**Background**

Circus schools, youth clubs and toy and cycle shops want a sturdy unicycle for teenagers and adults who are learning to ride. It is ridden forwards and backwards, and slowed through the pedals. It is dropped often, used on roads and in halls, and left out in the rain. Clubs share one machine among riders of different heights and repair it themselves.

**Goals**

- Carry riders of up to 100 kg.
- Adjust the seat height over at least 110 mm, with 950 mm above the ground inside that range and settings no more than 30 mm apart.
- Adjust the saddle's tilt by at least 2 degrees either way.
- Make both adjustments with ordinary spanners.
- Weigh no more than 8 kg.
- Give wet shoes a secure hold on the pedals.

**Constraints**

- Volume: 20,000 a year.
- Factory cost: under 80 euros, including tools written off over two years' output.
- Tyre: standard 24 x 1.75 (ISO 5775 44-507), about 600 mm across and 44 mm wide, at 3.5 bar, with a car-type valve. It must clear the frame by at least 5 mm at every seat height.
- Pedals: standard 9/16 inch x 20 threads, one of each hand, so that clubs can fit replacements.
- Amber reflectors on the pedals must show to the front and to the rear.
- Loads that may leave no permanent set:
  - 2,500 N straight down on the saddle
  - 300 N sideways on the saddle, at any height setting
  - 1,000 N on either pedal, with its crank level, in either direction of drive
- Outdoor use, with rain and road grit. The wheel's bearings must need no regular greasing.

---

**What the rider does to it**

The pedals drive the wheel directly, so one turn of the cranks covers 1.88 m on a 600 mm tyre. I choose 140 mm cranks. A rider standing on a level pedal then puts 1,000 N x 0.14 m = 140 Nm into the axle, and reverses it when slowing down.

The saddle gives three load cases: 2,500 N straight down, 300 N sideways, and the rider's weight on the saddle's widest part, behind its support. The sideways push has the longest lever, since the seat can stand 723 mm above the axle.

**Two flat blades instead of a tubular fork**

A tubular fork is the obvious choice. Two 22 x 1.5 mm legs have 97 mm² of steel each, about half of what a flat blade needs. But they also need a crown, a seat clamp and bearing brackets, all cut, jigged and welded. The cost limit favours two pressed blades that hold the post between them. They are identical, so one set of tools makes both.

Each blade is S355, 38 x 5 mm. Under 2,500 N it carries 1,250 N, offset 34 mm between leg and neck. That is 42 Nm on a section modulus of 158 mm³, or 268 MPa, even without the axle's help in holding the legs together.

The sideways push settles the thickness. It puts 150 N on each foot, 287 mm below the knee: 43 Nm, or 272 MPa. The push and pull along the legs add 13 MPa. A 4 mm blade would reach about 425 MPa in bending alone, beyond the steel's 355 MPa.

**Height by holes, not by friction**

A plain clamp holding 2,500 N at a friction of 0.15 on two faces needs over 8 kN of squeeze, and clubs will not tighten it reliably. An M8 bolt through post and blades carries the same load in double shear at about 34 MPa in its thread. Six holes at 25 mm pitch give 125 mm of travel. The blades' half-round necks stay 2 mm apart, so the bolt also squeezes out the play.

The post is 20 mm S355 tube with a 4 mm wall. Its cross holes weaken it sideways: at the first open hole above the neck it yields at about 107 Nm. A 2 mm wall would yield at 80 Nm. At the highest setting the lever is 233 mm, so the post holds about 460 N.

**Tilt without a hinge**

A hinged saddle clamp needs a pivot and a locking joint. Instead, a 5 mm steel plate on the post is curved about the same centre as the saddle's base. Four bolts slide in its slots, giving 2.2 degrees either way. The price is that angle and fore-and-aft position change together.

The saddle is a steel base plate, a foam pad and a moulded TPE cover whose lip grips the plate's edge.

**Getting 140 Nm from crank to wheel**

Square-taper cranks would need a tapered square formed in each crank. A cottered crank needs a round bore, a cross hole and a milled notch in the axle, which suits the cost limit. The cotter's flat slopes 4 degrees, and 7.5 mm of spare draw gives 0.5 mm of wedge to take up tolerances.

The crank seats are 20 mm. Before the notch is cut, 140 Nm gives 89 MPa there, against 174 MPa in a 16 mm shaft. The notch is 3.5 mm deep; I estimate 143 MPa beside it, still to be tested. The pedal's middle stands 72 mm further out, so 72 Nm of bending adds about 97 MPa: 266 MPa combined, against about 750 MPa yield when quenched and tempered. The axle is 42CrMo4, and the cotters are tempered softer so that they wear first.

Bought sealed bearings, 20 x 37 x 9 mm, meet the no-greasing rule. Both rings are pressed in, which uses up internal clearance, so I specify C3. A lip and a circlip hold each outer ring, so the blades cannot walk off sideways.

**A light rim with a cheap tool**

A rim of roll-formed steel strip needs a line of forming rolls. An aluminium extrusion needs one die, which is easier to pay off over 40,000 wheels. Its solid section of about 175 mm² weighs 0.75 kg as a hoop. The same section in steel would add 1.4 kg and break the mass limit. The 6061 is rolled soft, butt-welded over a small sleeve, solution-treated and aged to T6, drilled and anodised.

Twenty-eight bought spokes, crossed three times, join it to two pressed flanges welded to the axle.

**Pedals that can be rebuilt**

Each pedal has two chequered rubber blocks on steel rods between two plates. A 1,000 N foot puts 500 N on each rod. Taken at mid-span over 90 mm, that is 11 Nm, or 334 MPa in 7 mm steel, so the rods are hardened to class 8.8. The spindle carries 60 Nm at its 12.6 mm relief, about 305 MPa; it is case-hardened 16MnCr5, which also gives it a hard ball race.

The rods' shoulders are 0.2 mm shorter than the stack of cups and barrel, so tightening the nuts clamps the stack. Reflectors snap into both sides of every block.

**How the pieces are made**

- Blades, flanges and plates are blanked, and pressed where they bend. The blades' bends have inside radii of 10 mm or more.
- Cranks are drop-forged in C45 with 7 degrees of draft, then machined and chromed.
- Axle, housings, cups and spindles are turned or cold-formed. The bearing and ball seats are finished after welding or hardening.
- Blocks, reflectors, pad and cover are moulded.
- Tyre, tube, rim strip, spokes, nipples, bearings, circlips, balls and standard fasteners are bought.

**Putting it together**

1. Weld the flanges to the axle and finish the hub. Lace it to the rim, true the wheel, then fit strip, tube and tyre.
2. Weld a housing into each blade, bore and chrome it, and press in the bearing. Fit the circlip and press the blade assembly onto the axle.
3. Add thrust washers, cranks and cotters.
4. Weld the mounting plate to the post, then build the saddle and bolt it on.
5. Set the post between the blades and fit the neck bolt.
6. Build the pedals and screw them in. The left spindle has a left-hand thread; a drill point marks it and its crank.

**Check against the brief**

- Seat height: met. 125 mm in 25 mm steps, from about 895 to 1,020 mm.
- Tilt: met, 2.2 degrees either way.
- Spanner adjustment: met; the neck bolt, its nut and the four saddle nuts have hexagons.
- Mass: about 7 kg by estimate, to be weighed.
- Tyre clearance: met. The tightest place is under the post at its lowest setting, 7 mm.
- Tyre, valve and pedal threads: met, with a 44-507 tyre, an 8V1 car-type valve and 9/16 inch x 20 threads, one of each hand.
- Reflectors: met in layout; brightness to be tested.
- 2,500 N on the saddle: blades and neck bolt are below yield by calculation; the saddle's plates and the laced wheel are to be tested.
- 300 N sideways: about 285 MPa in the blades by calculation, to be tested.
- 1,000 N on a pedal: spindle, rods and axle are within their strength by calculation; cranks, cotters, flange welds, spokes and reversing fatigue are to be tested.
- Wet grip and weather resistance: to be tested.
- Bearings without greasing: met for the wheel. The pedals have loose balls and will need grease.
- 100 kg rider: not shown until the load tests are passed.
- Club repair: not shown; changing a pressed wheel bearing with a club's tools must be tried.
- 20,000 a year: the processes suit it; capacity is to be confirmed.
- Cost: not costed. Pieces, labour and tools spread over 40,000 machines must be priced against the 80 euros before release. Identical blades, cottered cranks and the extruded rim serve it.

Four weak spots stay open. A sideways push above about 370 N, as in a bad fall, will bend the blades and then the post. The force of a drop must be worked out before release, and both strengthened if it is higher. A tyre over 604 mm across leaves less than 5 mm at the lowest setting and needs the next one up; the buyer has still to be asked whether clubs will fit one. Each flange has 1 degree of play either way on its flats before welding, so the two can end up 2 degrees out of step; a welding jig must pin them by their spoke holes. Mass has little left to give if parts grow.

design.py (build123d, millimetres) builds the pieces and their assembly, and ends with product, the parts list, where each made piece names the folder of its shop programs. Its other words: bodies: what moves as one, the first standing still; joins: how the copies of a body hold; joints: a tree, each at 0 in the pose drawn; after: joints that move first; holds_by: the pair that keeps a setting, or hand, or load; flexible: thin and springy; stops: copies that meet at the end of a range; rolls: how it runs on the floor; order: each copy with the way it comes from, and how far; show: about six seconds of the product at work; stands: false if it is held, hung or bolted down; comes_out: pulls right out; along: threaded on before the wire is fixed; seat: steadied by a rider; in_place: wound, tied or threaded where it sits; carries: the load of its use; yearly: how many are made in a year; spec: the ratings, loads, sizes and flows of such a product; tolerances: datums, sizes and fits that matter, by piece. Part 1 of 2:

FILE: design.py
"""A 24-inch unicycle with a split flat-blade fork, cottered cranks and rubber block pedals. The rider faces -x."""
from functools import cache
from math import asin, degrees, hypot, radians, sqrt, tan

from build123d import *


# Tyre and rim; sizes that end in _R are radii
WHEEL_R, TYRE_W, TREAD, SIDE_RIB_D, SIDE_RIB_ANGLE = 298, 42, 1.2, 1.2, 94
SECTION_R = WHEEL_R - TYRE_W / 2
GROOVE_ANGLES, GROOVE_FLANK, SIPE_FLANK = (8, 24, 40, 56, 72), 1.6, 1.3
SECTORS, SIPES, SIPE_L = 28, 6, 5.6
SIPE_ROWS = (0, 0.25), (64, 0.75), (-64, 0.75), (80, 0.25), (-80, 0.25)  # (angle from the crown, stagger as a part of the pitch)
RIM_W, RIM_TIP_R, RIM_FACE_R, RIM_RIDGE_R = 32, 260.5, 248.5, 245
SEAT_R, RIM_INSIDE, WELL_R, WELL_W, WELL_FLOOR = 507 / 2, 25, 247.5, 18, 9  # bead ledges and well of an ISO 5775 507 x 25 rim
SLEEVE_T, SLEEVE_ARC = 2, 8  # it lies in the well opposite the valve, lines up the hoop's ends and backs their butt weld
CASING_T, TYRE_BEAD = 2.2, (3.4, 5)  # the cord casing, and each bead with its endless wires
TUBE_T, STRIP_T, STRIP_LIFT, STRIP_FLAT = 1, 1, 2, 12  # inner tube, and rim strip over the nipple heads
VALVE_D, VALVE_PITCH, VALVE_THREAD, VALVE_BORE, VALVE_HOLE, VALVE_TIP_R = 7.7, 0.8, 9, 3, 8.5, 226  # Schrader valve, ISO 4570 8V1

# Spokes: 14 gauge with a J-bend, and the FG 2.3 thread of DIN 79012 (56 an inch) rolled on the wire
SPOKES, CROSSINGS, SPOKE_D, SPOKE_M, SPOKE_PITCH, SPOKE_THREAD = 28, 3, 2, 2.3, 0.45, 10
SPOKE_HEAD_D, SPOKE_HEAD_H, ELBOW_R, SPOKE_LIE = 4, 0.6, 2, 12  # an outer spoke lies so far along its flange before it turns to the rim
NIPPLE_D, NIPPLE_L, NIPPLE_HEAD_D, NIPPLE_HEAD_H, NIPPLE_HOLE = 4, 13, 7, 1.2, 4.3
NIPPLE_SQUARE, NIPPLE_SQUARE_L, NIPPLE_BORE, NIPPLE_THREAD = 3.4, 5, 2.4, 7
STEP = 360 / SPOKES
VALVE_ANGLE = -10 * STEP

# Hub; sizes that end in _AT are measured from the wheel's middle plane
FLANGE_D, FLANGE_T, FLANGE_AT, FLANGE_FLAT_R, FLANGE_LEAN = 73, 2.5, 33, 26.5, 8
SPOKE_CIRCLE_R, WINDOWS, WINDOW_D, WINDOW_R = 31, 8, 7.5, 20
SPOKE_HOLE, SPOKE_BEVEL = 2.6, 0.3  # both mouths are bevelled, to bed the head and the elbow
WAIST_D, COLLAR_D, COLLAR_L, COLLAR_TAPER = 20, 26, 7, 9
FLANGE_SEAT_D, FLANGE_FLATS = 24, 21  # the flats set the flanges for welding
BEARING_BORE, BEARING_D, BEARING_W, BEARING_RING_D, BEARING_AT = 20, 37, 9, 25.5, 41  # 6904-2RS, ISO 15, with the C3 clearance of ISO 5753
JOURNAL_D, HOUSING_BORE = BEARING_BORE + 0.01, BEARING_D - 0.01  # ISO 286 m5 and M6
HOUSING_D, HOUSING_RIM_D, HOUSING_MOUTH, LIP_D, LIP_T = 42, 45, 3.5, 34, 1  # the outer ring lies between a lip and a circlip
CLIP_T, CLIP_W, CLIP_LUG_D, CLIP_GAP, CLIP_GROOVE_D, CLIP_GROOVE_W = 1.5, 3.6, 5.4, 8, 39, 1.6  # DIN 472 37 x 1.5
THRUST_D, THRUST_BORE, THRUST_T = 25, 20.2, 2

# Cranks and 3/8 inch cotters
CRANK_L, BOSS_D, BOSS_T, EYE_D, EYE_T, ARM_W, ARM_T, FORGE_DRAFT = 140, 36, 24, 25, 14, (23, 17), 13, 7
CRANK_BORE, CRANK_PLAY, LUG_W, LUG_L, EYE_SINK_D, FORGE_STOCK, FORGE_FILLET = 20, 0.04, 18, 37, 15, 1, 4
NOTCH_R, NOTCH_W, NOTCH_CORNER_R = 6.5, 12, 2
COTTER_D, COTTER_PLAY, COTTER_OFFSET, COTTER_SLOPE, COTTER_SEAT, COTTER_SEAT_D = 9.5, 0.1, 10, 4, 16, 20
COTTER_HEAD, COTTER_STEP, COTTER_TIP = -21, 8, 29  # along the cotter from the axle; it can draw 7.5 mm, or 0.5 mm of wedge
COTTER_M, COTTER_PITCH, COTTER_WASHER_BORE, COTTER_WASHER_D, COTTER_WASHER_T = 6, 1, 6.4, 14, 2.5
LEFT_MARK_R, LEFT_MARK_AT = 1.5, 13  # a drill point tells the left crank and spindle from the right ones
CRANK_AT = BEARING_AT + BEARING_W + THRUST_T + BOSS_T / 2
AXLE_END_AT = CRANK_AT + BOSS_T / 2

# Pedals; sizes that end in _Z are measured outward from the crank's face
PEDAL_THREAD, PEDAL_PITCH, STUD_L, RELIEF_D, RELIEF_W, RELIEF_R = 14.29, 1.27, 14, 12.6, 3, 1.1  # 9/16-20 pedal thread, ISO 6692
SPINDLE_D, SPINDLE_COLLAR_D, SPANNER, SPANNER_L, TAPER_Z = 12, 18.5, 15, 7, 45
END_M, END_PITCH, END_FLAT, END_THREAD_L = 8, 1, 3.2, 16  # the cone's thread and its key flat
BALLS, BALL_D, BALL_CIRCLE_R, RACE_R = 11, 4, 8.02, 2.02
PLATE_Z, PLATE_T, PLATE_D, EAR_W, EAR_R, EAR_ROOT_R = 12, 2, 32, 13, 4, 8
ROD_X, ROD_M, ROD_PITCH, ROD_STUD_L, ROD_THREAD, ROD_HOLE = 25, 5, 0.8, 9.5, 8.3, 5.3
ROD_D, ROD_DRAW = 7, 0.2  # the nuts spring the plates in onto its shoulders, and so clamp cups and barrel
BLOCK_L, BLOCK_W, BLOCK_BEVEL, BLOCK_BEVEL_L = 90, 21, 1.2, 12
CHEQUER_PITCH, CHEQUER_W, CHEQUER_DEPTH, CHEQUER_GROOVES = 2.7, 1, 0.8, (7, 32)
REFLECTOR_L, REFLECTOR_W, REFLECTOR_T = 50, 10, 3
BARB, BARB_T, BARB_L = 0.8, 1.5, 28  # one on each side catches under the lip of the block's pocket
PRISM_ROOM, PRISM_R, PRISM_H, PRISM_PITCH, PRISMS = (47.6, 7.8, 1.2), 1.5, 1, (1.7, 2.5), (27, 3)  # cube corners on its back
BARREL_D, BARREL_WALL = 15, 1
SOCKET, SOCKET_D, SOCKET_WALL = 4, 14.8, 1.6  # each cup is pressed onto a turned end of the barrel
CUP_D, CUP_SPIGOT_D, CUP_DEPTH, CUP_HOLE, INNER_CUP_L, OUTER_CUP_L = 25.5, 23, 6, 13, 12, 6
CONE_D, CONE_L, CONE_FLATS, CONE_FLATS_L, CONE_NOSE_D, CONE_NOSE_L, KEYED_D, KEYED_T = 18.5, 6, 15, 2, 11.5, 2, 14, 1
CAP_L, CAP_T, CAP_DISH_D, CAP_EDGE_R, CAP_GAP = 13, 0.6, 15, 2, 0.3
PRY_W, PRY_H = 6, 1.5  # two notches in the cap's edge take a screwdriver
SLIP, RUBBER_GRIP, BLOCK_SQUEEZE = 0.2, 0.4, 1.2  # play and interferences
PLATE_GRIP, CAP_GRIP, BARREL_GRIP = 0.08, 0.08, 0.06  # plate and cap are pressed over the cup's knurl
CUP_BORE_R = BALL_CIRCLE_R + RACE_R
BLOCK_Z = PLATE_Z + PLATE_T
OUTER_Z = BLOCK_Z + BLOCK_L
INNER_ROW_Z, OUTER_ROW_Z = BLOCK_Z - RACE_R, OUTER_Z + RACE_R
SPINDLE_END_Z = OUTER_Z + 13.5
ROD_L, ROD_END = BLOCK_L - ROD_DRAW, BLOCK_L / 2 + ROD_STUD_L
BARREL_L = BLOCK_L - INNER_CUP_L - OUTER_CUP_L + 2 * SOCKET

# Fork and post; heights are above the axle
BLADE_W, BLADE_T, BLADE_AT, BLADE_EYE_D, BLADE_EYE_BLEND = 38, 5, 44, 58, 30  # eye
KNEE_H, KNEE_R, SHOULDER_ANGLE, NECK_TOP, NECK_GAP, CREASE_R = 287, 10, 42, 474, 2, 10
POST_D, POST_WALL, POST_FOOT, POST_HOLE = 20, 4, 407, 8.2
BOLT_H, BOLT_HOLE, HOLE_PITCH, HOLES_BELOW, HOLES_ABOVE = 440, 8.4, 25, 1, 4
SPOT_D, SPOT_DEPTH = 17, 1.5  # a flat seat coined on the neck for the bolt's head or washer
NECK_R = POST_D / 2 + 0.1
SPOT_AT = NECK_R + BLADE_T - SPOT_DEPTH

# Saddle: its lower edge lies on a curve. Rows: (along that curve, half width, height)
SADDLE_H, SADDLE_R, POST_ALONG = 649, 260, 27
SADDLE_ROWS = [(-186, 0, 0), (-175, 23, 33), (-137, 32, 42), (-82, 30, 47), (-22, 37, 49),
               (35, 56, 49), (89, 70, 54), (134, 67, 54), (170, 41, 38), (184, 0, 0)]
CROWN = [(1, 0), (0.96, 0.35), (0.8, 0.72), (0.45, 0.94)]  # half a section, as parts of its half width and height
SEAM = [(0.23, 0.005), (0.26, 0.13), (0.3, 0.195), (0.37, 0.25), (0.45, 0.29), (0.53, 0.3), (0.59, 0.26), (0.645, 0.165), (0.69, 0.004)]  # (along, round)
COVER_T, BEAD_D, SEAM_D = 2, 5, 2
BASE_T, BASE_TOP, BASE_EDGE_R, COVER_LIP = 2.5, 24, 9, 7  # base plate under the foam
BASE_END, BASE_NOSE_R, BASE_TAIL_R, BASE_WAIST_R, BASE_FLARE = 146, 24, 58, 100, 16
MOUNT_L, MOUNT_W, MOUNT_T, MOUNT_CORNER_R = 98, 45, 5, 14
MOUNT_HOLE, MOUNT_SINK_D = POST_D + 0.3, 25  # the post's top weld lies in the countersink
SADDLE_BOLTS, SLOT_W, SLOT_TRAVEL, SQUARE_HOLE, VENTS = (60, 22), 7, 9, 7, ((POST_ALONG, 6), (110, 14))

# Standard parts. Nuts and heads: (across flats, height, thread, nylon collar); washers: (bore, outside, height)
NUT_M6, THIN_NUT_M8 = (10, 5.2, 6), (13, 4, 8)  # ISO 4032, ISO 4035
NYLON_NUT_M5, NYLON_NUT_M6, NYLON_NUT_M8 = (8, 4.7, 5, 1.5), (10, 5.2, 6, 1.8), (13, 6.8, 8, 2.4)  # ISO 7040
BOLT_M, BOLT_PITCH, BOLT_L, BOLT_HEAD = 8, 1.25, 40, (13, 5.3)  # ISO 4017
WASHER_M8, SPACER, LOCK_M6 = (8.4, 16, 1.6), (10.5, 20, 2), (6.1, 11.8, 1.6)  # ISO 7089; DIN 127 B, flat and with no split
CARRIAGE_M, CARRIAGE_L, CARRIAGE_HEAD_D, CARRIAGE_HEAD_H, CARRIAGE_NECK = 6, 20, 16, 3.5, (6.4, 6.4, 3.5)  # DIN 603
MOUNT_R = hypot(SADDLE_R - BASE_TOP + BASE_T + SPACER[2], SPACER[1] / 2)
MOUNT_TOP = SADDLE_R - MOUNT_R
HEAD_LIFT = CARRIAGE_HEAD_D ** 2 / 8 / (SADDLE_R - BASE_TOP)  # a flat head bridges the hollow plate

WHEEL_ANGLE, PEDAL_TILTS = 109, (58, 0)
STANDING, HANGING = (Align.CENTER, Align.CENTER, Align.MIN), (Align.CENTER, Align.CENTER, Align.MAX)


def turned(*outline):
    """A solid about z from its (radius, z) outline."""
    with BuildPart() as part:
        with BuildSketch(Plane.XZ):
            Polygon(*outline, align=None)
        revolve(axis=Axis.Z)
    return part.part


def ring(bore, outside, height):
    with BuildPart() as part:
        with BuildSketch():
            Circle(outside / 2)
            Circle(bore / 2, mode=Mode.SUBTRACT)
        extrude(amount=height)
    return part.part


# Wheel: z along the axle

def casing_section(inset):
    """All that lies within the tyre's casing, down to the bead seat, less inset."""
    with BuildSketch() as section:
        with Locations((SECTION_R, 0)):
            Circle(TYRE_W / 2 - TREAD - inset)
            Rectangle(SECTION_R - SEAT_R, RIM_INSIDE - 2 * inset, align=(Align.MAX, Align.CENTER))
    return section.sketch


def tube_section():
    """The room within the tyre."""
    with BuildSketch() as section:
        add(casing_section(CASING_T))
        with Locations((SEAT_R + TYRE_BEAD[0] / 2, 0)), GridLocations(0, RIM_INSIDE - TYRE_BEAD[1], 1, 2):
            Rectangle(*TYRE_BEAD, mode=Mode.SUBTRACT)
    return section.sketch


def all_round(sector):
    """The ring of which sector is the first."""
    ends = [face for place in PolarLocations(0, SECTORS).locations[:2] for face in sector.faces().filter_by(Plane(place * Rot(X=90)))]
    skin = sector.faces() - ShapeList(ends)
    return Solid(Shell([face.moved(place) for place in PolarLocations(0, SECTORS) for face in skin])).clean()


def tyre_sector():
    crown, surface = Pos(SECTION_R, 0, 0), Pos(TYRE_W / 2, 0, 0) * Rot(Z=45)
    with BuildPart() as sector:
        with BuildSketch(Plane.XZ):
            with Locations(crown):
                Circle(TYRE_W / 2)
                with Locations(*[Rot(Z=side * angle) * surface for angle in GROOVE_ANGLES for side in (1, -1)]):
                    Rectangle(GROOVE_FLANK, GROOVE_FLANK, mode=Mode.SUBTRACT)
            split(bisect_by=Plane.YZ.offset(SECTION_R + 1))
            add(casing_section(0))
            with Locations(*[crown * Rot(Z=side * SIDE_RIB_ANGLE) * Pos(TYRE_W / 2 - TREAD, 0) for side in (1, -1)]):
                Circle(SIDE_RIB_D / 2)
            add(tube_section(), mode=Mode.SUBTRACT)
        revolve(axis=Axis.Z, revolution_arc=360 / SECTORS)
        with Locations(*[Rot(Z=(k + stagger) / SIPES * 360 / SECTORS) * crown * Rot(Y=angle) * surface
                         for angle, stagger in SIPE_ROWS for k in range(SIPES)]):
            Box(SIPE_FLANK, SIPE_FLANK, SIPE_L, mode=Mode.SUBTRACT)
    return sector.part


def make_tyre():
    return all_round(tyre_sector())


VALVE = Rot(Z=VALVE_ANGLE) * Pos(VALVE_TIP_R, 0, 0) * Rot(Y=90)


def make_inner_tube():
    with BuildPart() as tube:
        with BuildSketch(Plane.XZ):
            add(tube_section())
            offset(amount=-TUBE_T, mode=Mode.SUBTRACT)
        revolve(axis=Axis.Z)
        with Locations(VALVE):
            add(ring(VALVE_BORE, VALVE_D, SEAT_R + TUBE_T / 2 - VALVE_TIP_R))
            Hole(VALVE_BORE / 2, SECTION_R - VALVE_TIP_R)
    return tube.part


def make_valve_cap():
    return turned((0, -2), (4, -2), (4.8, 0), (4.8, VALVE_THREAD), (VALVE_D / 2, VALVE_THREAD), (VALVE_D / 2, 0), (0, 0))


def make_rim_strip():
    with BuildPart() as strip:
        with BuildSketch(Plane.XZ):
            half = [(WELL_R + STRIP_LIFT, STRIP_FLAT / 2), (SEAT_R, WELL_W / 2),
                    (SEAT_R, WELL_W / 2 - 1.3 * STRIP_T), (WELL_R + STRIP_LIFT + STRIP_T, (STRIP_FLAT - STRIP_T) / 2)]
            Polygon(*half, *[(r, -z) for r, z in half[::-1]], align=None)
        revolve(axis=Axis.Z)
        with Locations(VALVE):
            Hole(VALVE_HOLE / 2, SECTION_R - VALVE_TIP_R)
    return strip.part


SPOKE_HOLE_AT = FLANGE_AT + FLANGE_T / 2 - (SPOKE_CIRCLE_R - FLANGE_FLAT_R) * tan(radians(FLANGE_LEAN))
FIRST_HOLE = Vector(SPOKE_CIRCLE_R, 0, 0).rotate(Axis.Z, 2 * CROSSINGS * STEP)
SPOKE_SPAN = (Vector(WELL_R, 0, 0) - FIRST_HOLE).length
INNER, OUTER = -1, 1  # the face of its flange that a spoke's elbow lies on
WAYS = [(INNER, OUTER, OUTER, INNER)[k % 4] for k in range(SPOKES)]


def spoke_line(way):
    """(x, z) along a spoke as it is laced, from the middle of its hole: x toward its nipple, z outward."""
    elbow = way * (FLANGE_T + SPOKE_D) / 2
    lie = [(SPOKE_LIE, elbow)] if way == OUTER else []
    return [(0, -way * FLANGE_T / 2), (0, elbow), *lie, (SPOKE_SPAN, -SPOKE_HOLE_AT)]


def spoke_end(way):
    """The seat of a spoke's nipple: z runs out along the spoke."""
    (x0, z0), (x, z) = spoke_line(way)[-2:]
    return Plane((x, 0, z), (0, 1, 0), (x - x0, 0, z - z0)).location


def spoke_place(k):
    side, hole = (1, -1)[k % 2], Vector(FIRST_HOLE.X, -WAYS[k] * FIRST_HOLE.Y)
    return Rot(Z=(k - 0.5) * STEP) * Plane(hole + (0, 0, side * SPOKE_HOLE_AT), Vector(WELL_R, 0) - hole, (0, 0, side)).location


LACING = [spoke_place(k) for k in range(SPOKES)]
NIPPLES = [place * spoke_end(way) for place, way in zip(LACING, WAYS)]


def rim_section():
    half = [(RIM_RIDGE_R, 6), (RIM_FACE_R, 10), (RIM_FACE_R, RIM_W / 2), (RIM_TIP_R, RIM_W / 2),
            (RIM_TIP_R, RIM_INSIDE / 2), (SEAT_R, RIM_INSIDE / 2), (SEAT_R, WELL_W / 2), (WELL_R, WELL_FLOOR / 2)]
    with BuildSketch() as section:
        Polygon(*half, *[(r, -z) for r, z in half[::-1]], align=None)
        for r, radius in ((RIM_RIDGE_R, 6), (RIM_FACE_R, 3.5), (RIM_TIP_R, 1.6)):
            fillet(section.vertices().filter_by_position(Axis.X, r - 0.01, r + 0.01), radius)
    return section.sketch


def make_rim():
    """Its ends are butt-welded over the sleeve, and the weld is dressed flush"""
    with BuildPart() as rim:
        with BuildSketch(Plane.XZ):
            add(rim_section())
        revolve(axis=Axis.Z)
        with Locations(*NIPPLES), Locations((0, 0, 1)):
            CounterSinkHole(NIPPLE_HOLE / 2, NIPPLE_HEAD_D / 2 + 1, 6, 90)
        with Locations(VALVE):
            Hole(VALVE_HOLE / 2, SEAT_R - VALVE_TIP_R)
    return rim.part


def sleeve_section():
    top = (WELL_FLOOR + (WELL_W - WELL_FLOOR) * SLEEVE_T / (SEAT_R - WELL_R)) / 2
    with BuildSketch() as section:
        Polygon((WELL_R, -WELL_FLOOR / 2), (WELL_R + SLEEVE_T, -top), (WELL_R + SLEEVE_T, top), (WELL_R, WELL_FLOOR / 2), align=None)
    return section.sketch


def make_rim_sleeve():
    with BuildPart() as sleeve:
        with BuildSketch(Plane.XZ):
            add(sleeve_section())
        revolve(axis=Axis.Z, revolution_arc=SLEEVE_ARC)
    return sleeve.part


def make_spoke(way):
    neck, head = SPOKE_D / 2, SPOKE_HEAD_D / 2
    apex = FLANGE_T / 2 - SPOKE_BEVEL - SPOKE_HOLE / 2  # of the bevel that the head lies in
    outline = [(0, apex + neck), (neck, apex + neck), (head, apex + head), (neck, apex + head + SPOKE_HEAD_H), (0, apex + head + SPOKE_HEAD_H)]
    with BuildPart() as spoke:
        with BuildLine(Plane.XZ):
            FilletPolyline(*spoke_line(way), radius=ELBOW_R)
        with BuildSketch(Plane.XY.offset(-way * FLANGE_T / 2)):
            Circle(neck)
        sweep()
        add(turned(*[(r, -way * z) for r, z in outline]))
        with Locations(spoke_end(way)):
            Cylinder(SPOKE_M / 2, SPOKE_THREAD, align=HANGING)
    return spoke.part


def make_nipple():
    with BuildPart() as nipple:
        add(turned((0, -NIPPLE_L), (NIPPLE_D / 2, -NIPPLE_L), (NIPPLE_D / 2, (NIPPLE_D - NIPPLE_HEAD_D) / 2),
                   (NIPPLE_HEAD_D / 2, 0), (NIPPLE_HEAD_D / 2 - 0.5, NIPPLE_HEAD_H), (0, NIPPLE_HEAD_H)))
        with BuildSketch(Plane.XY.offset(-NIPPLE_L)):
            Circle(NIPPLE_D)
            Rectangle(NIPPLE_SQUARE, NIPPLE_SQUARE, mode=Mode.SUBTRACT)
        extrude(amount=NIPPLE_SQUARE_L, mode=Mode.SUBTRACT)
        Hole(SPOKE_M / 2)
        with Locations((0, 0, -NIPPLE_L)):
            Hole(NIPPLE_BORE / 2, NIPPLE_L - NIPPLE_THREAD)
    return nipple.part


def flange_face(z, reach=FLANGE_D / 2):
    """(radius, z) along one face of a flange, whose edge leans in toward the rim."""
    return [(0, z), (FLANGE_FLAT_R, z), (reach, z - (reach - FLANGE_FLAT_R) * tan(radians(FLANGE_LEAN)))]


def flange_key():
    with BuildSketch() as key:
        Circle((FLANGE_SEAT_D + SLIP) / 2)
        Rectangle(FLANGE_FLATS + SLIP, FLANGE_D, mode=Mode.INTERSECT)
    return key.sketch


SPOKE_HOLES = PolarLocations(SPOKE_CIRCLE_R, SPOKES // 2, -STEP / 2).locations
FLANGE_WINDOWS = PolarLocations(WINDOW_R, WINDOWS).locations


def spoke_bevels(way):
    """The cones that bevel the spoke holes on one face of a flange."""
    floor = SPOKE_HOLE_AT - FLANGE_AT + way * (FLANGE_T / 2 - SPOKE_BEVEL)
    cone = turned((0, floor), (SPOKE_HOLE / 2, floor), (SPOKE_HOLE / 2 + 1, floor + way), (0, floor + way))
    return [place * cone for place in SPOKE_HOLES]


def make_hub_flange():
    """Turned over on the axle's flats, its spoke holes fall midway between those of the other flange."""
    with BuildPart() as flange:
        add(turned(*flange_face(0), *flange_face(FLANGE_T)[::-1]))
        with BuildSketch():
            add(flange_key())
            with Locations(*SPOKE_HOLES):
                Circle(SPOKE_HOLE / 2)
            with Locations(*FLANGE_WINDOWS):
                Circle(WINDOW_D / 2)
        extrude(amount=2 * FLANGE_T, both=True, mode=Mode.SUBTRACT)
        add(spoke_bevels(INNER) + spoke_bevels(OUTER), mode=Mode.SUBTRACT)
    return flange.part


def axle_seats(stock=0):
    """(radius, z) along the flange's seat, and along the bearing's and the crank's, each with its lead-in."""
    flange, bearing, crank = FLANGE_SEAT_D / 2, JOURNAL_D / 2 + stock, (CRANK_BORE - CRANK_PLAY) / 2 + stock
    step = BEARING_AT + BEARING_W
    return [[(flange, FLANGE_AT), (flange, BEARING_AT - 1), (flange - 0.4, BEARING_AT)],
            [(bearing, BEARING_AT), (bearing, step - 1.5), (crank, step), (crank, AXLE_END_AT - 1.5), (crank - 1, AXLE_END_AT)]]

AXLE_WAIST = [(WAIST_D / 2, FLANGE_AT - COLLAR_L - COLLAR_TAPER), (COLLAR_D / 2, FLANGE_AT - COLLAR_L), (COLLAR_D / 2, FLANGE_AT)]


def make_axle():
    with BuildPart() as axle:
        add(turned((0, 0), (WAIST_D / 2, 0), *AXLE_WAIST, *sum(axle_seats(), []), (0, AXLE_END_AT)))
        with BuildSketch(Plane.XY.offset(FLANGE_AT)):
            Circle(COLLAR_D)
            Rectangle(FLANGE_FLATS, COLLAR_D, mode=Mode.SUBTRACT)
        extrude(amount=BEARING_AT - FLANGE_AT, mode=Mode.SUBTRACT)
        mirror(about=Plane.XY)
        with BuildSketch(Plane.XZ), Locations(*[(-side * (NOTCH_R + CRANK_BORE / 2), side * CRANK_AT) for side in (1, -1)]):
            RectangleRounded(CRANK_BORE, NOTCH_W, NOTCH_CORNER_R)
        extrude(amount=CRANK_BORE, both=True, mode=Mode.SUBTRACT)
    return axle.part


def make_thrust_washer():
    return ring(THRUST_BORE, THRUST_D, THRUST_T)


# Cranks: the arm runs along x, the cotter along y

BOSSES = [(Circle(BOSS_D / 2), BOSS_T / 2 + FORGE_STOCK), (Pos(CRANK_L, 0) * Circle(EYE_D / 2), EYE_T / 2 + FORGE_STOCK),
          (Pos(-COTTER_OFFSET, 0) * RectangleRounded(LUG_W, LUG_L, 4), LUG_W / 2)]


def crank_forging():
    """Arm, boss, pedal eye and the lug round the cotter, with stock on the faces of boss and eye."""
    with BuildPart() as forging:
        with BuildSketch():
            Polygon((0, -ARM_W[0] / 2), (CRANK_L, -ARM_W[1] / 2), (CRANK_L, ARM_W[1] / 2), (0, ARM_W[0] / 2), align=None)
        extrude(amount=ARM_T / 2, taper=FORGE_DRAFT)
        fillet(forging.edges().group_by(Axis.Z)[-1].sort_by(SortBy.LENGTH)[-2:], 4)
        for outline, height in BOSSES:
            with BuildPart(mode=Mode.PRIVATE) as boss:
                extrude(outline, height, taper=FORGE_DRAFT)
                fillet(boss.edges().group_by(Axis.Z)[-1], 2)
            add(boss.part)
            fillet(forging.edges(Select.NEW), FORGE_FILLET)
        mirror(about=Plane.XY)
    return forging.part


COTTER = Pos(-COTTER_OFFSET, 0, 0) * Rot(X=90)


def make_crank(left):
    with BuildPart() as crank:
        add(crank_forging())
        for x, d, t, bore in ((0, BOSS_D, BOSS_T, CRANK_BORE), (CRANK_L, EYE_D, EYE_T, PEDAL_THREAD)):
            with Locations((x, 0, t), (x, 0, -t)):
                Cylinder(d / 2, t, mode=Mode.SUBTRACT)
            with Locations((x, 0)):
                Hole(bore / 2)
        with Locations(*[Pos(CRANK_L, 0) * Rot(X=turn) * Pos(0, 0, EYE_T / 2) for turn in (0, 180)]):
            CounterSinkHole(PEDAL_THREAD / 2, EYE_SINK_D / 2, EYE_T, 90)
        with Locations(COTTER * Pos(0, 0, LUG_L / 2)):
            CounterBoreHole(COTTER_D / 2, COTTER_SEAT_D / 2, LUG_L / 2 - COTTER_SEAT, LUG_L)
        if left:
            with Locations((LEFT_MARK_AT, 0, BOSS_T / 2)):
                Cone(0, LEFT_MARK_R, LEFT_MARK_R, align=HANGING, mode=Mode.SUBTRACT)
    return crank.part


COTTER_R = (COTTER_D - COTTER_PLAY) / 2
COTTER_BODY = [(0, COTTER_HEAD), (COTTER_R - 1, COTTER_HEAD), (COTTER_R, COTTER_HEAD + 1), (COTTER_R, COTTER_STEP - 0.5), (COTTER_M / 2, COTTER_STEP + 0.5)]
COTTER_THREAD_AT = COTTER_STEP + 2


def cotter_flat(z):
    """How far the sloping flat lies from the cotter's axis."""
    return COTTER_OFFSET - NOTCH_R - z * tan(radians(COTTER_SLOPE))


def make_cotter():
    with BuildPart() as cotter:
        add(turned(*COTTER_BODY, (COTTER_M / 2, COTTER_TIP), (0, COTTER_TIP)))
        with BuildSketch(Plane.XZ):
            ends = COTTER_HEAD, COTTER_THREAD_AT
            Polygon(*[(cotter_flat(z), z) for z in ends], *[(COTTER_D, z) for z in ends[::-1]], align=None)
        extrude(amount=COTTER_D, both=True, mode=Mode.SUBTRACT)
    return cotter.part


def make_cotter_washer():
    return ring(COTTER_WASHER_BORE, COTTER_WASHER_D, COTTER_WASHER_T)


# Pedals: z outward along the spindle

def race(shoulder_d, length):
    """A cone race for balls at z = 0, with its shoulder rising to length."""
    with BuildPart() as part:
        with BuildSketch(Plane.XZ):
            Polygon((0, 0), (BALL_CIRCLE_R, 0), (BALL_CIRCLE_R, RACE_R), (shoulder_d / 2, RACE_R), (shoulder_d / 2, length), (0, length), align=None)
            with Locations((BALL_CIRCLE_R, 0)):
                Circle(RACE_R, mode=Mode.SUBTRACT)
        revolve(axis=Axis.Z)
    return part.part


SPINDLE_SHANK = [(SPINDLE_D / 2, TAPER_Z), (END_M / 2, SPINDLE_END_Z - END_THREAD_L - 2)]


def make_spindle(left):
    with BuildPart() as spindle:
        stud, relief = PEDAL_THREAD / 2, RELIEF_D / 2
        with BuildSketch(Plane.XZ) as section:
            Polygon((0, -STUD_L), (stud - 1, -STUD_L), (stud, 1 - STUD_L), (stud, -RELIEF_W), (relief, -RELIEF_W / 2), (relief, 0), (SPANNER / 2, 0),
                    (SPINDLE_D / 2, SPANNER_L), *SPINDLE_SHANK, (END_M / 2, SPINDLE_END_Z), (0, SPINDLE_END_Z), align=None)
            fillet(section.vertices().sort_by_distance((relief, 0))[0], RELIEF_R)
        revolve(axis=Axis.Z)
        add(Pos(0, 0, INNER_ROW_Z) * Rot(X=180) * race(SPINDLE_COLLAR_D, INNER_ROW_Z))
        with BuildSketch():
            Circle(SPINDLE_COLLAR_D)
            Rectangle(SPANNER, SPINDLE_COLLAR_D + 1, mode=Mode.SUBTRACT)
        extrude(amount=SPANNER_L, mode=Mode.SUBTRACT)
        with Locations((END_FLAT, 0, SPINDLE_END_Z)):
            Box(END_M, END_M, SPANNER_L, align=(Align.MIN, Align.CENTER, Align.MAX), mode=Mode.SUBTRACT)
        if left:
            with Locations((0, 0, -STUD_L)):
                Cone(LEFT_MARK_R, 0, LEFT_MARK_R, align=STANDING, mode=Mode.SUBTRACT)
    return spindle.part


def cup_outside(length, stock=0):
    """(radius, z) from the barrel's socket round to the end of the spigot. The plate's seat and the race's floor lie at z = 0."""
    socket, spigot = SOCKET_D / 2 - stock, CUP_SPIGOT_D / 2
    return [(CUP_HOLE / 2, SOCKET - length), (socket, SOCKET - length), (socket, -length), (SOCKET_D / 2 + SOCKET_WALL, -length),
            (CUP_D / 2, -length / 2), (CUP_D / 2, 0), (spigot, 0), (spigot, CUP_DEPTH - 0.5), (spigot - 0.3, CUP_DEPTH)]


def make_cup(length):
    with BuildPart() as cup:
        with BuildSketch(Plane.XZ) as section:
            Polygon(*cup_outside(length), (CUP_BORE_R, CUP_DEPTH), (CUP_BORE_R, 0), (CUP_HOLE / 2, 0), align=None)
            fillet(section.vertices().sort_by_distance((CUP_BORE_R, 0))[0], RACE_R)
        revolve(axis=Axis.Z)
    return cup.part


def make_cone():
    with BuildPart() as cone:
        add(race(CONE_D, CONE_L))
        Cylinder(CONE_NOSE_D / 2, CONE_NOSE_L, align=HANGING)
        with BuildSketch(Plane.XY.offset(CONE_L)):
            Circle(CONE_D)
            Rectangle(CONE_FLATS, CONE_D + 1, mode=Mode.SUBTRACT)
        extrude(amount=-CONE_FLATS_L, mode=Mode.SUBTRACT)
        Hole(END_M / 2)
    return cone.part


def make_keyed_washer():
    with BuildPart() as washer:
        with BuildSketch():
            Circle(KEYED_D / 2)
            with BuildSketch(mode=Mode.SUBTRACT):
                Circle((END_M + SLIP) / 2)
                split(bisect_by=Plane.YZ.offset(END_FLAT + SLIP / 2), keep=Keep.BOTTOM)
        extrude(amount=KEYED_T)
    return washer.part


def cap_form(skin):
    """The room in the dust cap, grown by skin."""
    r, top = (CUP_SPIGOT_D - CAP_GRIP) / 2 + skin, CAP_L - CAP_T + skin
    with BuildPart() as form:
        add(turned((0, 0), (r, 0), (r, top), (CAP_DISH_D / 2 + 1, top), (CAP_DISH_D / 2 - 1, top - CAP_T), (0, top - CAP_T)))
        fillet(form.edges().group_by(Axis.Z)[-1].sort_by(SortBy.LENGTH)[-1], CAP_EDGE_R + skin)
    return form.part


def make_dust_cap():
    with BuildPart() as cap:
        add(cap_form(CAP_T))
        add(cap_form(0), mode=Mode.SUBTRACT)
        Box(PRY_W, PLATE_D, PRY_H, align=STANDING, mode=Mode.SUBTRACT)
    return cap.part


BARREL_SEAT_R = (SOCKET_D + BARREL_GRIP) / 2
BARREL_END = [(BARREL_SEAT_R - 0.3, 0), (BARREL_SEAT_R, 0.8), (BARREL_SEAT_R, SOCKET + 0.5), (BARREL_D / 2, SOCKET + 1)]


def make_barrel():
    with BuildPart() as barrel:
        add(turned((0, 0), *BARREL_END, *[(r, BARREL_L - z) for r, z in BARREL_END[::-1]], (0, BARREL_L)))
        Hole(BARREL_D / 2 - BARREL_WALL)
    return barrel.part


RODS = [Pos(ROD_X, 0, 0), Rot(Z=180) * Pos(ROD_X, 0, 0)]


def make_pedal_plate():
    with BuildPart() as plate:
        with BuildSketch() as outline:
            Circle(PLATE_D / 2)
            RectangleRounded(2 * ROD_X + EAR_W, EAR_W, EAR_R)
            fillet(outline.vertices().filter_by(lambda v: 0 < abs(v.Y) and abs(v.X) < PLATE_D / 2), EAR_ROOT_R)
            Circle((CUP_SPIGOT_D - PLATE_GRIP) / 2, mode=Mode.SUBTRACT)
            with Locations(*RODS):
                Circle(ROD_HOLE / 2, mode=Mode.SUBTRACT)
        extrude(amount=PLATE_T)
    return plate.part


def make_pedal_rod():
    with BuildPart() as rod:
        Cylinder(ROD_D / 2, ROD_L)
        Cylinder(ROD_M / 2, 2 * ROD_END)
    return rod.part


REFLECTORS = [Rot(Z=turn) * Pos(BLOCK_W / 2 - REFLECTOR_T, 0, 0) * Rot(Y=90) for turn in (0, 180)]


def reflector_form(grip=0):
    with BuildPart() as form:
        with BuildSketch():
            RectangleRounded(REFLECTOR_L - grip, REFLECTOR_W - grip, 1)
        extrude(amount=REFLECTOR_T)
        Box(BARB_L, REFLECTOR_W + 2 * BARB, BARB_T, align=STANDING)
    return form.part


def make_reflector():
    cells = [place * Rot(Z=90 + 180 * k) * Pos(-PRISM_R / 4, 0) for k, place in enumerate(GridLocations(*PRISM_PITCH, *PRISMS))]
    with BuildPart() as reflector:
        add(reflector_form())
        Box(*PRISM_ROOM, align=STANDING, mode=Mode.SUBTRACT)
        with BuildSketch(Plane.XY.offset(PRISM_ROOM[2]).reverse()), Locations(*cells):
            RegularPolygon(PRISM_R, 3)
        extrude(amount=PRISM_H, taper=degrees(asin(1 / sqrt(3))))
    return reflector.part


def block_form():
    """A block before it is cored: a little longer than its room, so that the plates squeeze it."""
    half, end = BLOCK_W / 2, (BLOCK_L + BLOCK_SQUEEZE) / 2
    with BuildPart() as block:
        with BuildSketch(Plane.XZ):
            Polygon((-half, -end), (half - BLOCK_BEVEL, -end), (half, BLOCK_BEVEL_L - end),
                    (half, end - BLOCK_BEVEL_L), (half - BLOCK_BEVEL, end), (-half, end), align=None)
        extrude(amount=half, both=True)
        for plane, count in ((Plane.XY, CHEQUER_GROOVES[0]), (Plane.ZY, CHEQUER_GROOVES[1])):
            with BuildSketch(plane), GridLocations(CHEQUER_PITCH, BLOCK_W, count, 2):
                Rectangle(CHEQUER_W, 2 * CHEQUER_DEPTH)
            extrude(amount=BLOCK_L, both=True, mode=Mode.SUBTRACT)
    return block.part


def make_tread_block():
    with BuildPart() as block:
        add(block_form())
        Hole((ROD_D - RUBBER_GRIP) / 2)
        with Locations(*REFLECTORS):
            add(reflector_form(RUBBER_GRIP), mode=Mode.SUBTRACT)
    return block.part


# Fork: y up from the axle, z outward from the wheel's middle plane

def blade_form(skin):
    """All that lies behind a blade's inner face, grown by skin: flat leg, sloping shoulder and half-round neck."""
    slope, back = tan(radians(SHOULDER_ANGLE)), -2 * POST_D
    knee, top = (KNEE_H + skin * tan(radians(SHOULDER_ANGLE / 2)), BLADE_AT + skin), NECK_TOP + 10
    with BuildPart() as form:
        with BuildSketch(Plane.YZ) as side:
            Polygon((-BLADE_EYE_D, back), (knee[0] + (knee[1] - back) / slope, back), knee, (-BLADE_EYE_D, knee[1]), align=None)
            fillet(side.vertices().sort_by_distance(knee)[0], KNEE_R + skin)
        extrude(amount=BLADE_EYE_D, both=True)
        with BuildSketch(Plane.XZ.offset(-top)):
            Circle(NECK_R + skin)
        extrude(amount=top - KNEE_H)
        fillet(form.edges().filter_by(GeomType.ELLIPSE), CREASE_R + BLADE_T - skin)
    return form.part


def blade_outline(margin=0):
    with BuildSketch() as outline:
        Circle(BLADE_EYE_D / 2)
        Rectangle(BLADE_W, NECK_TOP + margin, align=(Align.CENTER, Align.MIN))
        fillet(outline.vertices().filter_by_position(Axis.Y, 1, BLADE_EYE_D), BLADE_EYE_BLEND)
    return outline.sketch


def make_fork_blade():
    with BuildPart() as blade:
        add(blade_form(BLADE_T))
        add(blade_form(0), mode=Mode.SUBTRACT)
        with BuildSketch(Plane.XY.offset(NECK_GAP / 2)):
            add(blade_outline())
        extrude(amount=2 * BLADE_AT, mode=Mode.INTERSECT)
        with Locations((0, BOLT_H, NECK_R + BLADE_T)):
            CounterBoreHole(BOLT_HOLE / 2, SPOT_D / 2, SPOT_DEPTH)
        Hole((HOUSING_D + SLIP) / 2)
    return blade.part


HOUSING_RIM_Z, HOUSING_END_Z = BLADE_AT + BLADE_T - BEARING_AT, BEARING_W + LIP_T


def make_bearing_housing():
    """It passes through the blade's eye up to its rim. The bearing's inner face lies at z = 0."""
    with BuildPart() as housing:
        add(turned((0, -HOUSING_MOUTH), (HOUSING_D / 2, -HOUSING_MOUTH), (HOUSING_D / 2, HOUSING_RIM_Z),
                   (HOUSING_RIM_D / 2, HOUSING_RIM_Z), (HOUSING_RIM_D / 2, HOUSING_END_Z), (0, HOUSING_END_Z)))
        Hole(LIP_D / 2)
        Hole(HOUSING_BORE / 2, BEARING_W)
        chamfer(housing.edges().group_by(Axis.Z)[0], 0.5)
        Cylinder(CLIP_GROOVE_D / 2, CLIP_GROOVE_W, align=HANGING, mode=Mode.SUBTRACT)
    return housing.part


POST_L = SADDLE_H + BASE_TOP - BASE_T - POST_FOOT
POST_HOLES = [BOLT_H - POST_FOOT + k * HOLE_PITCH for k in range(-HOLES_BELOW, HOLES_ABOVE + 1)]


def make_seat_post():
    with BuildPart() as post:
        add(ring(POST_D - 2 * POST_WALL, POST_D, POST_L))
        with Locations(*[Pos(0, 0, z) * Rot(X=90) for z in POST_HOLES]):
            Hole(POST_HOLE / 2)
    return post.part


# Saddle: x toward the tail, z up from the middle of its lower edge

def on_curve(along, high=0):
    return Pos(0, 0, SADDLE_R) * Rot(Y=-degrees(along / SADDLE_R)) * Pos(0, 0, high - SADDLE_R)


def above(high):
    """All that lies over a height above the saddle's curve."""
    return Solid.make_cylinder(SADDLE_R - high, SADDLE_R, Plane((0, -SADDLE_R / 2, SADDLE_R), (0, 0, 1), (0, 1, 0)))


def saddle_arch(part, inset=0):
    """The crown's section at that part of the way from nose to tail."""
    shorter = 1 - inset / SADDLE_ROWS[-1][0]
    rows = [(s * shorter, max(w - inset, 0), max(h - 2 * inset, 0)) for s, w, h in SADDLE_ROWS]
    along, half, high = Edge.make_spline(rows, [(0, 0.8, 0.6), (0, -0.8, -0.6)], scale=False) @ part
    points = [(-y, z) for y, z in CROWN] + [(0, 1)] + CROWN[::-1]
    return on_curve(along, inset) * Edge.make_spline([(0, y * half, z * high) for y, z in points], parameters=list(range(len(points))))


SADDLE_STATIONS = [0.003, *[k / 40 for k in range(1, 40)], 0.997]


@cache
def saddle_form(inset=0):
    arches = [saddle_arch(part, inset) for part in SADDLE_STATIONS]
    return Solid.make_loft([Wire([arch, Edge.make_line(arch @ 1, arch @ 0)]) for arch in arches])


def base_outline(inset=0):
    nose, tail = BASE_NOSE_R - BASE_END, BASE_END - BASE_TAIL_R
    with BuildSketch() as outline:
        with BuildLine():
            tip = CenterArc((nose, 0), BASE_NOSE_R - inset, 90, 180)
            hip = CenterArc((tail, 0), BASE_TAIL_R - inset, -90 - BASE_FLARE, 180 + 2 * BASE_FLARE)
            waist = (hip @ 1).X - (hip @ 1 - tip @ 0).Y / tan(radians(BASE_FLARE))
            mirror(FilletPolyline(tip @ 0, (waist, BASE_NOSE_R - inset), hip @ 1, radius=BASE_WAIST_R + inset), about=Plane.XZ)
        make_face()
    return outline.sketch


@cache
def base_form(inset=0):
    """All that lies under the base plate's top and within its downturned edge, less inset."""
    with BuildPart() as form:
        extrude(base_outline(inset), SADDLE_R / 3, both=True)
        add(above(BASE_TOP - inset), mode=Mode.SUBTRACT)
        fillet(form.faces().filter_by(GeomType.CYLINDER).sort_by(Axis.Z)[-1].edges(), BASE_EDGE_R - inset)
    return form.part


BOLT_PLACES = [on_curve(POST_ALONG + x * SADDLE_BOLTS[0] / 2) * Pos(0, y * SADDLE_BOLTS[1] / 2, BASE_TOP) for x in (-1, 1) for y in (-1, 1)]
SQUARE_HOLES = [(place * Pos(0, 0, -BASE_T / 2)).position for place in BOLT_PLACES]


def make_base_plate():
    with BuildPart() as plate:
        add(base_form())
        add(base_form(BASE_T), mode=Mode.SUBTRACT)
        add(above(COVER_T), mode=Mode.INTERSECT)
        with Locations(*SQUARE_HOLES):
            Box(SQUARE_HOLE, SQUARE_HOLE, 4 * BASE_T, mode=Mode.SUBTRACT)
        for along, d in VENTS:
            with Locations(on_curve(along, BASE_TOP)):
                Hole(d / 2, 2 * BASE_T)
    return plate.part


def mount_outline(margin=0):
    with BuildSketch() as outline:
        RectangleRounded(MOUNT_L + margin, MOUNT_W, MOUNT_CORNER_R)
        Circle(MOUNT_HOLE / 2, mode=Mode.SUBTRACT)
        with GridLocations(SADDLE_BOLTS[0] * (MOUNT_R + MOUNT_T / 2) / SADDLE_R, SADDLE_BOLTS[1], 2, 2):
            SlotCenterToCenter(2 * SLOT_TRAVEL, SLOT_W, mode=Mode.SUBTRACT)
    return outline.sketch


def make_mounting_plate():
    with BuildPart() as plate:
        extrude(mount_outline(), 2 * BASE_TOP)
        add(above(MOUNT_TOP - MOUNT_T), mode=Mode.INTERSECT)
        add(above(MOUNT_TOP), mode=Mode.SUBTRACT)
        with Locations((0, 0, MOUNT_TOP + 1)):
            CounterSinkHole(MOUNT_HOLE / 2, MOUNT_SINK_D / 2 + 1, 2 * MOUNT_T, 90)
    return plate.part


def make_padding():
    """Foam between cover and base plate"""
    with BuildPart() as padding:
        add(saddle_form(COVER_T))
        add(base_form(), mode=Mode.SUBTRACT)
    return padding.part

@cache
def cover_form():
    """The cover's outside, with the bead round its edge and the arched seam of each side panel."""
    arches = [saddle_arch(part) for part in SADDLE_STATIONS[1:-1]]
    tips = [on_curve(row[0]).position for row in (SADDLE_ROWS[0], SADDLE_ROWS[-1])]
    edge = Edge.make_spline([tips[0], *[arch @ 0 for arch in arches], tips[1]], [(0, -1, 0), (0, 1, 0)], scale=False)
    seam = Edge.make_spline([saddle_arch(part) @ rise for part, rise in SEAM])
    with BuildPart() as form:
        add(saddle_form())
        for path, d in ((seam, SEAM_D), (edge, BEAD_D)):
            with BuildSketch(path ^ 0):
                Circle(d / 2)
            cord = sweep(path=path, mode=Mode.PRIVATE)
            add([cord, cord.mirror(Plane.XZ)])
    return form.part


def cover_opening():
    """Under the whole base plate but for an even lip, so that the cover stretches off its core and onto the plate."""
    with BuildPart() as opening:
        extrude(base_outline(COVER_LIP), SADDLE_R / 3, both=True)
        add(above(2 * COVER_T), mode=Mode.SUBTRACT)
    return opening.part


def make_saddle_cover():
    with BuildPart() as cover:
        add(cover_form())
        add(cover_opening(), mode=Mode.SUBTRACT)
        add(saddle_form(COVER_T), mode=Mode.SUBTRACT)
    return cover.part


# Standard parts

def hexagon(flats, height, bore=0, collar=0):
    with BuildPart() as part:
        with BuildSketch():
            RegularPolygon(flats / 2, 6, major_radius=False)
        extrude(amount=height)
        r, bevel = flats / 2, flats / 16
        add(turned((0, 0), (r, 0), (1.16 * r, bevel), (1.16 * r, height - bevel), (r, height), (0, height)), mode=Mode.INTERSECT)
        if collar:
            add(turned((0, height), (0.94 * r, height), (0.8 * r, height + collar), (0, height + collar)))
        if bore:
            Hole(bore / 2)
    return part.part


def make_circlip():
    lug_r = (CLIP_GROOVE_D - CLIP_LUG_D) / 2 - 0.3
    with BuildPart() as clip:
        with BuildSketch():
            Circle(CLIP_GROOVE_D / 2)
            Circle(CLIP_GROOVE_D / 2 - CLIP_W, mode=Mode.SUBTRACT)
            Rectangle(CLIP_GAP, CLIP_GROOVE_D, align=(Align.CENTER, Align.MAX), mode=Mode.SUBTRACT)
            with PolarLocations(lug_r, 2, -112, 88):
                Circle(CLIP_LUG_D / 2)
                Circle(CLIP_LUG_D / 4, mode=Mode.SUBTRACT)
        extrude(amount=-CLIP_T)
    return clip.part


def make_neck_bolt():
    with BuildPart() as bolt:
        add(hexagon(*BOLT_HEAD))
        Cylinder(BOLT_M / 2, BOLT_L, align=HANGING)
        chamfer(bolt.edges().sort_by(Axis.Z)[0], BOLT_PITCH / 2)
    return bolt.part


def make_carriage_bolt():
    with BuildPart() as bolt:
        with BuildSketch(Plane.XZ):
            with BuildLine():
                head = Polyline((0, CARRIAGE_HEAD_H), (0, 0), (CARRIAGE_HEAD_D / 2, 0), (CARRIAGE_HEAD_D / 2, 0.5))
                TangentArc(head @ 0, head @ 1, tangent=(1, 0))
            make_face()
        revolve(axis=Axis.Z)
        Box(*CARRIAGE_NECK, align=HANGING)
        Cylinder(CARRIAGE_M / 2, CARRIAGE_L, align=HANGING)
    return bolt.part


def up(z):
    return Pos(0, 0, z)


FLIP = Rot(X=180)
AXLE = up(WHEEL_R) * Rot(X=90)
SIDES = [AXLE, AXLE * Rot(Y=180)]  # the rider's left, then right
WHEEL = AXLE * Rot(Z=WHEEL_ANGLE)
RIM_JOINT = WHEEL * Rot(Z=VALVE_ANGLE + 180)
CRANKS = [WHEEL * Rot(Z=COTTER_SLOPE) * up(CRANK_AT), WHEEL * Rot(Z=COTTER_SLOPE + 180) * up(-CRANK_AT)]
PEDALS = [Location((crank * Pos(CRANK_L, 0, out * EYE_T / 2)).position, side.orientation) * Rot(Z=tilt)
          for crank, side, out, tilt in zip(CRANKS, SIDES, (1, -1), PEDAL_TILTS)]
BLOCKS = [pedal * rod * up(BLOCK_Z + BLOCK_L / 2) for pedal in PEDALS for rod in RODS]
NECK = [side * Pos(0, BOLT_H, SPOT_AT) for side in SIDES]
SADDLE = up(WHEEL_R + SADDLE_H) * on_curve(-POST_ALONG)
UNDER_MOUNT = MOUNT_TOP - MOUNT_T - BASE_TOP

if __name__ == "__main__":
    blade, housing, circlip, flange, cotter = make_fork_blade(), make_bearing_housing(), make_circlip(), make_hub_flange(), make_cotter()
    inner_spoke, outer_spoke, nipple = make_spoke(INNER), make_spoke(OUTER), make_nipple()
    inner_cup, outer_cup, cone, keyed_washer, dust_cap = make_cup(INNER_CUP_L), make_cup(OUTER_CUP_L), make_cone(), make_keyed_washer(), make_dust_cap()
    barrel, plate, pedal_rod, block, reflector = make_barrel(), make_pedal_plate(), make_pedal_rod(), make_tread_block(), make_reflector()
    inner_ring, outer_ring = ring(BEARING_BORE, BEARING_RING_D, BEARING_W), ring(BEARING_RING_D + 0.5, BEARING_D, BEARING_W)
    thrust_washer, ball, carriage_bolt = make_thrust_washer(), Sphere(BALL_D / 2), make_carriage_bolt()
    rod_nut, cotter_nut, nut_m6, thin_nut = hexagon(*NYLON_NUT_M5), hexagon(*NYLON_NUT_M6), hexagon(*NUT_M6), hexagon(*THIN_NUT_M8)
    cotter_washer, lock_washer, spacer = make_cotter_washer(), ring(*LOCK_M6), ring(*SPACER)
    assembly = Compound(children=[
        *[side * blade for side in SIDES],  # Fork blade
        *[side * up(BEARING_AT) * housing for side in SIDES],  # Bearing housing
        *[side * up(BEARING_AT) * circlip for side in SIDES],  # Circlip
        *[side * up(BEARING_AT) * outer_ring for side in SIDES],  # Bearing outer ring
        *[side * up(BEARING_AT) * inner_ring for side in SIDES],  # Bearing inner ring
        WHEEL * make_axle(),  # Axle-1
        *[side * up(FLANGE_AT) * flange for side in (WHEEL, WHEEL * FLIP)],  # Hub flange
        *[WHEEL * place * inner_spoke for place, way in zip(LACING, WAYS) if way == INNER],  # Inner spoke
        *[WHEEL * place * outer_spoke for place, way in zip(LACING, WAYS) if way == OUTER],  # Outer spoke
        *[WHEEL * place * nipple for place in NIPPLES],  # Nipple
        WHEEL * make_rim(),  # Rim-1
        RIM_JOINT * Rot(Z=-SLEEVE_ARC / 2) * make_rim_sleeve(),  # Rim sleeve-1
        WHEEL * make_rim_strip(),  # Rim strip-1
        WHEEL * make_inner_tube(),  # Inner tube-1
        WHEEL * VALVE * make_valve_cap(),  # Valve cap-1
        WHEEL * make_tyre(),  # Tyre-1
        *[side * up(BEARING_AT + BEARING_W) * thrust_washer for side in SIDES],  # Thrust washer
        CRANKS[0] * make_crank(left=True),  # Left crank-1
        CRANKS[1] * make_crank(left=False),  # Right crank-1
        *[crank * COTTER * cotter for crank in CRANKS],  # Cotter
        *[crank * COTTER * up(COTTER_SEAT) * cotter_washer for crank in CRANKS],  # Cotter washer
        *[crank * COTTER * up(COTTER_SEAT + COTTER_WASHER_T) * cotter_nut for crank in CRANKS],  # Cotter nut
        PEDALS[0] * make_spindle(left=True),  # Left spindle-1
        PEDALS[1] * make_spindle(left=False),  # Right spindle-1
        *[pedal * up(z) * place * ball for pedal in PEDALS for z in (INNER_ROW_Z, OUTER_ROW_Z) for place in PolarLocations(BALL_CIRCLE_R, BALLS)],  # Ball
        *[pedal * up(BLOCK_Z) * FLIP * inner_cup for pedal in PEDALS],  # Inner cup
        *[pedal * up(OUTER_Z) * outer_cup for pedal in PEDALS],  # Outer cup
        *[pedal * up(BLOCK_Z + INNER_CUP_L - SOCKET) * barrel for pedal in PEDALS],  # Barrel
        *[pedal * up(z) * plate for pedal in PEDALS for z in (PLATE_Z, OUTER_Z)],  # Pedal plate
        *[place * pedal_rod for place in BLOCKS],  # Pedal rod
        *[pedal * rod * end * rod_nut for pedal in PEDALS for end in (up(PLATE_Z) * FLIP, up(OUTER_Z + PLATE_T)) for rod in RODS],  # Rod nut
        *[place * block for place in BLOCKS],  # Tread block
        *[place * side * reflector for place in BLOCKS for side in REFLECTORS],  # Reflector
        *[pedal * up(OUTER_ROW_Z) * cone for pedal in PEDALS],  # Cone
        *[pedal * up(OUTER_ROW_Z + CONE_L) * keyed_washer for pedal in PEDALS],  # Keyed washer
        *[pedal * up(OUTER_ROW_Z + CONE_L + KEYED_T) * thin_nut for pedal in PEDALS],  # Locknut
        *[pedal * up(OUTER_Z + PLATE_T + CAP_GAP) * dust_cap for pedal in PEDALS],  # Dust cap
        up(WHEEL_R + POST_FOOT) * make_seat_post(),  # Seat post-1
        NECK[1] * make_neck_bolt(),  # Neck bolt-1
        NECK[0] * ring(*WASHER_M8),  # Neck washer-1
        NECK[0] * up(WASHER_M8[2]) * hexagon(*NYLON_NUT_M8),  # Neck nut-1
        up(WHEEL_R + SADDLE_H) * make_mounting_plate(),  # Mounting plate-1
        SADDLE * make_base_plate(),  # Base plate-1
        SADDLE * make_padding(),  # Padding-1
        SADDLE * make_saddle_cover(),  # Saddle cover-1
        *[SADDLE * place * up(HEAD_LIFT) * carriage_bolt for place in BOLT_PLACES],  # Carriage bolt
        *[SADDLE * place * up(-BASE_T - SPACER[2]) * spacer for place in BOLT_PLACES],  # Spacer washer
        *[SADDLE * place * up(UNDER_MOUNT) * FLIP * lock_washer for place in BOLT_PLACES],  # Saddle lock washer
        *[SADDLE * place * up(UNDER_MOUNT - LOCK_M6[2]) * FLIP * nut_m6 for place in BOLT_PLACES],  # Saddle nut
    ])


def copies(piece, count, lot=1):
    """The names of the first, second ... lot of so many copies."""
    return [f"{piece}-{(lot - 1) * count + k + 1}" for k in range(count)]


def made(name, material, finish, **more):
    return {name: {"folder": name.lower().replace(" ", "_"), "material": material, "finish": finish, **more}}


def put(names, place, travel):
    """A step of assembly: it comes in along the z of place, from -z if travel is negative."""
    return {"put": [names] if isinstance(names, str) else names, "from": place.z_axis.direction * (travel / abs(travel)), "travel": abs(travel)}


HANDS = {1: "Left", 2: "Right"}
PEDAL_PIECES = {"Ball": 2 * BALLS, "Inner cup": 1, "Outer cup": 1, "Barrel": 1, "Pedal plate": 2, "Pedal rod": 2, "Rod nut": 4,
                "Tread block": 2, "Reflector": 4, "Dust cap": 1}
SPOKE_PIECES = {"Inner spoke": SPOKES // 2, "Outer spoke": SPOKES // 2}
WHEEL_PIECES = {"Axle": 1, "Hub flange": 2, **SPOKE_PIECES, "Nipple": SPOKES, "Rim": 1, "Rim sleeve": 1, "Rim strip": 1, "Inner tube": 1,
                "Valve cap": 1, "Tyre": 1, "Bearing inner ring": 2, "Thrust washer": 2, "Left crank": 1, "Right crank": 1, "Cotter": 2,
                "Cotter washer": 2, "Cotter nut": 2, "Left spindle": 1, "Right spindle": 1, "Cone": 2, "Keyed washer": 2, "Locknut": 2}
SADDLE_PIECES = {"Base plate": 1, "Padding": 1, "Saddle cover": 1, "Carriage bolt": 4, "Spacer washer": 4, "Saddle lock washer": 4, "Saddle nut": 4}


def body(pieces, lot=1):
    return [name for piece, count in pieces.items() for name in copies(piece, count, lot)]
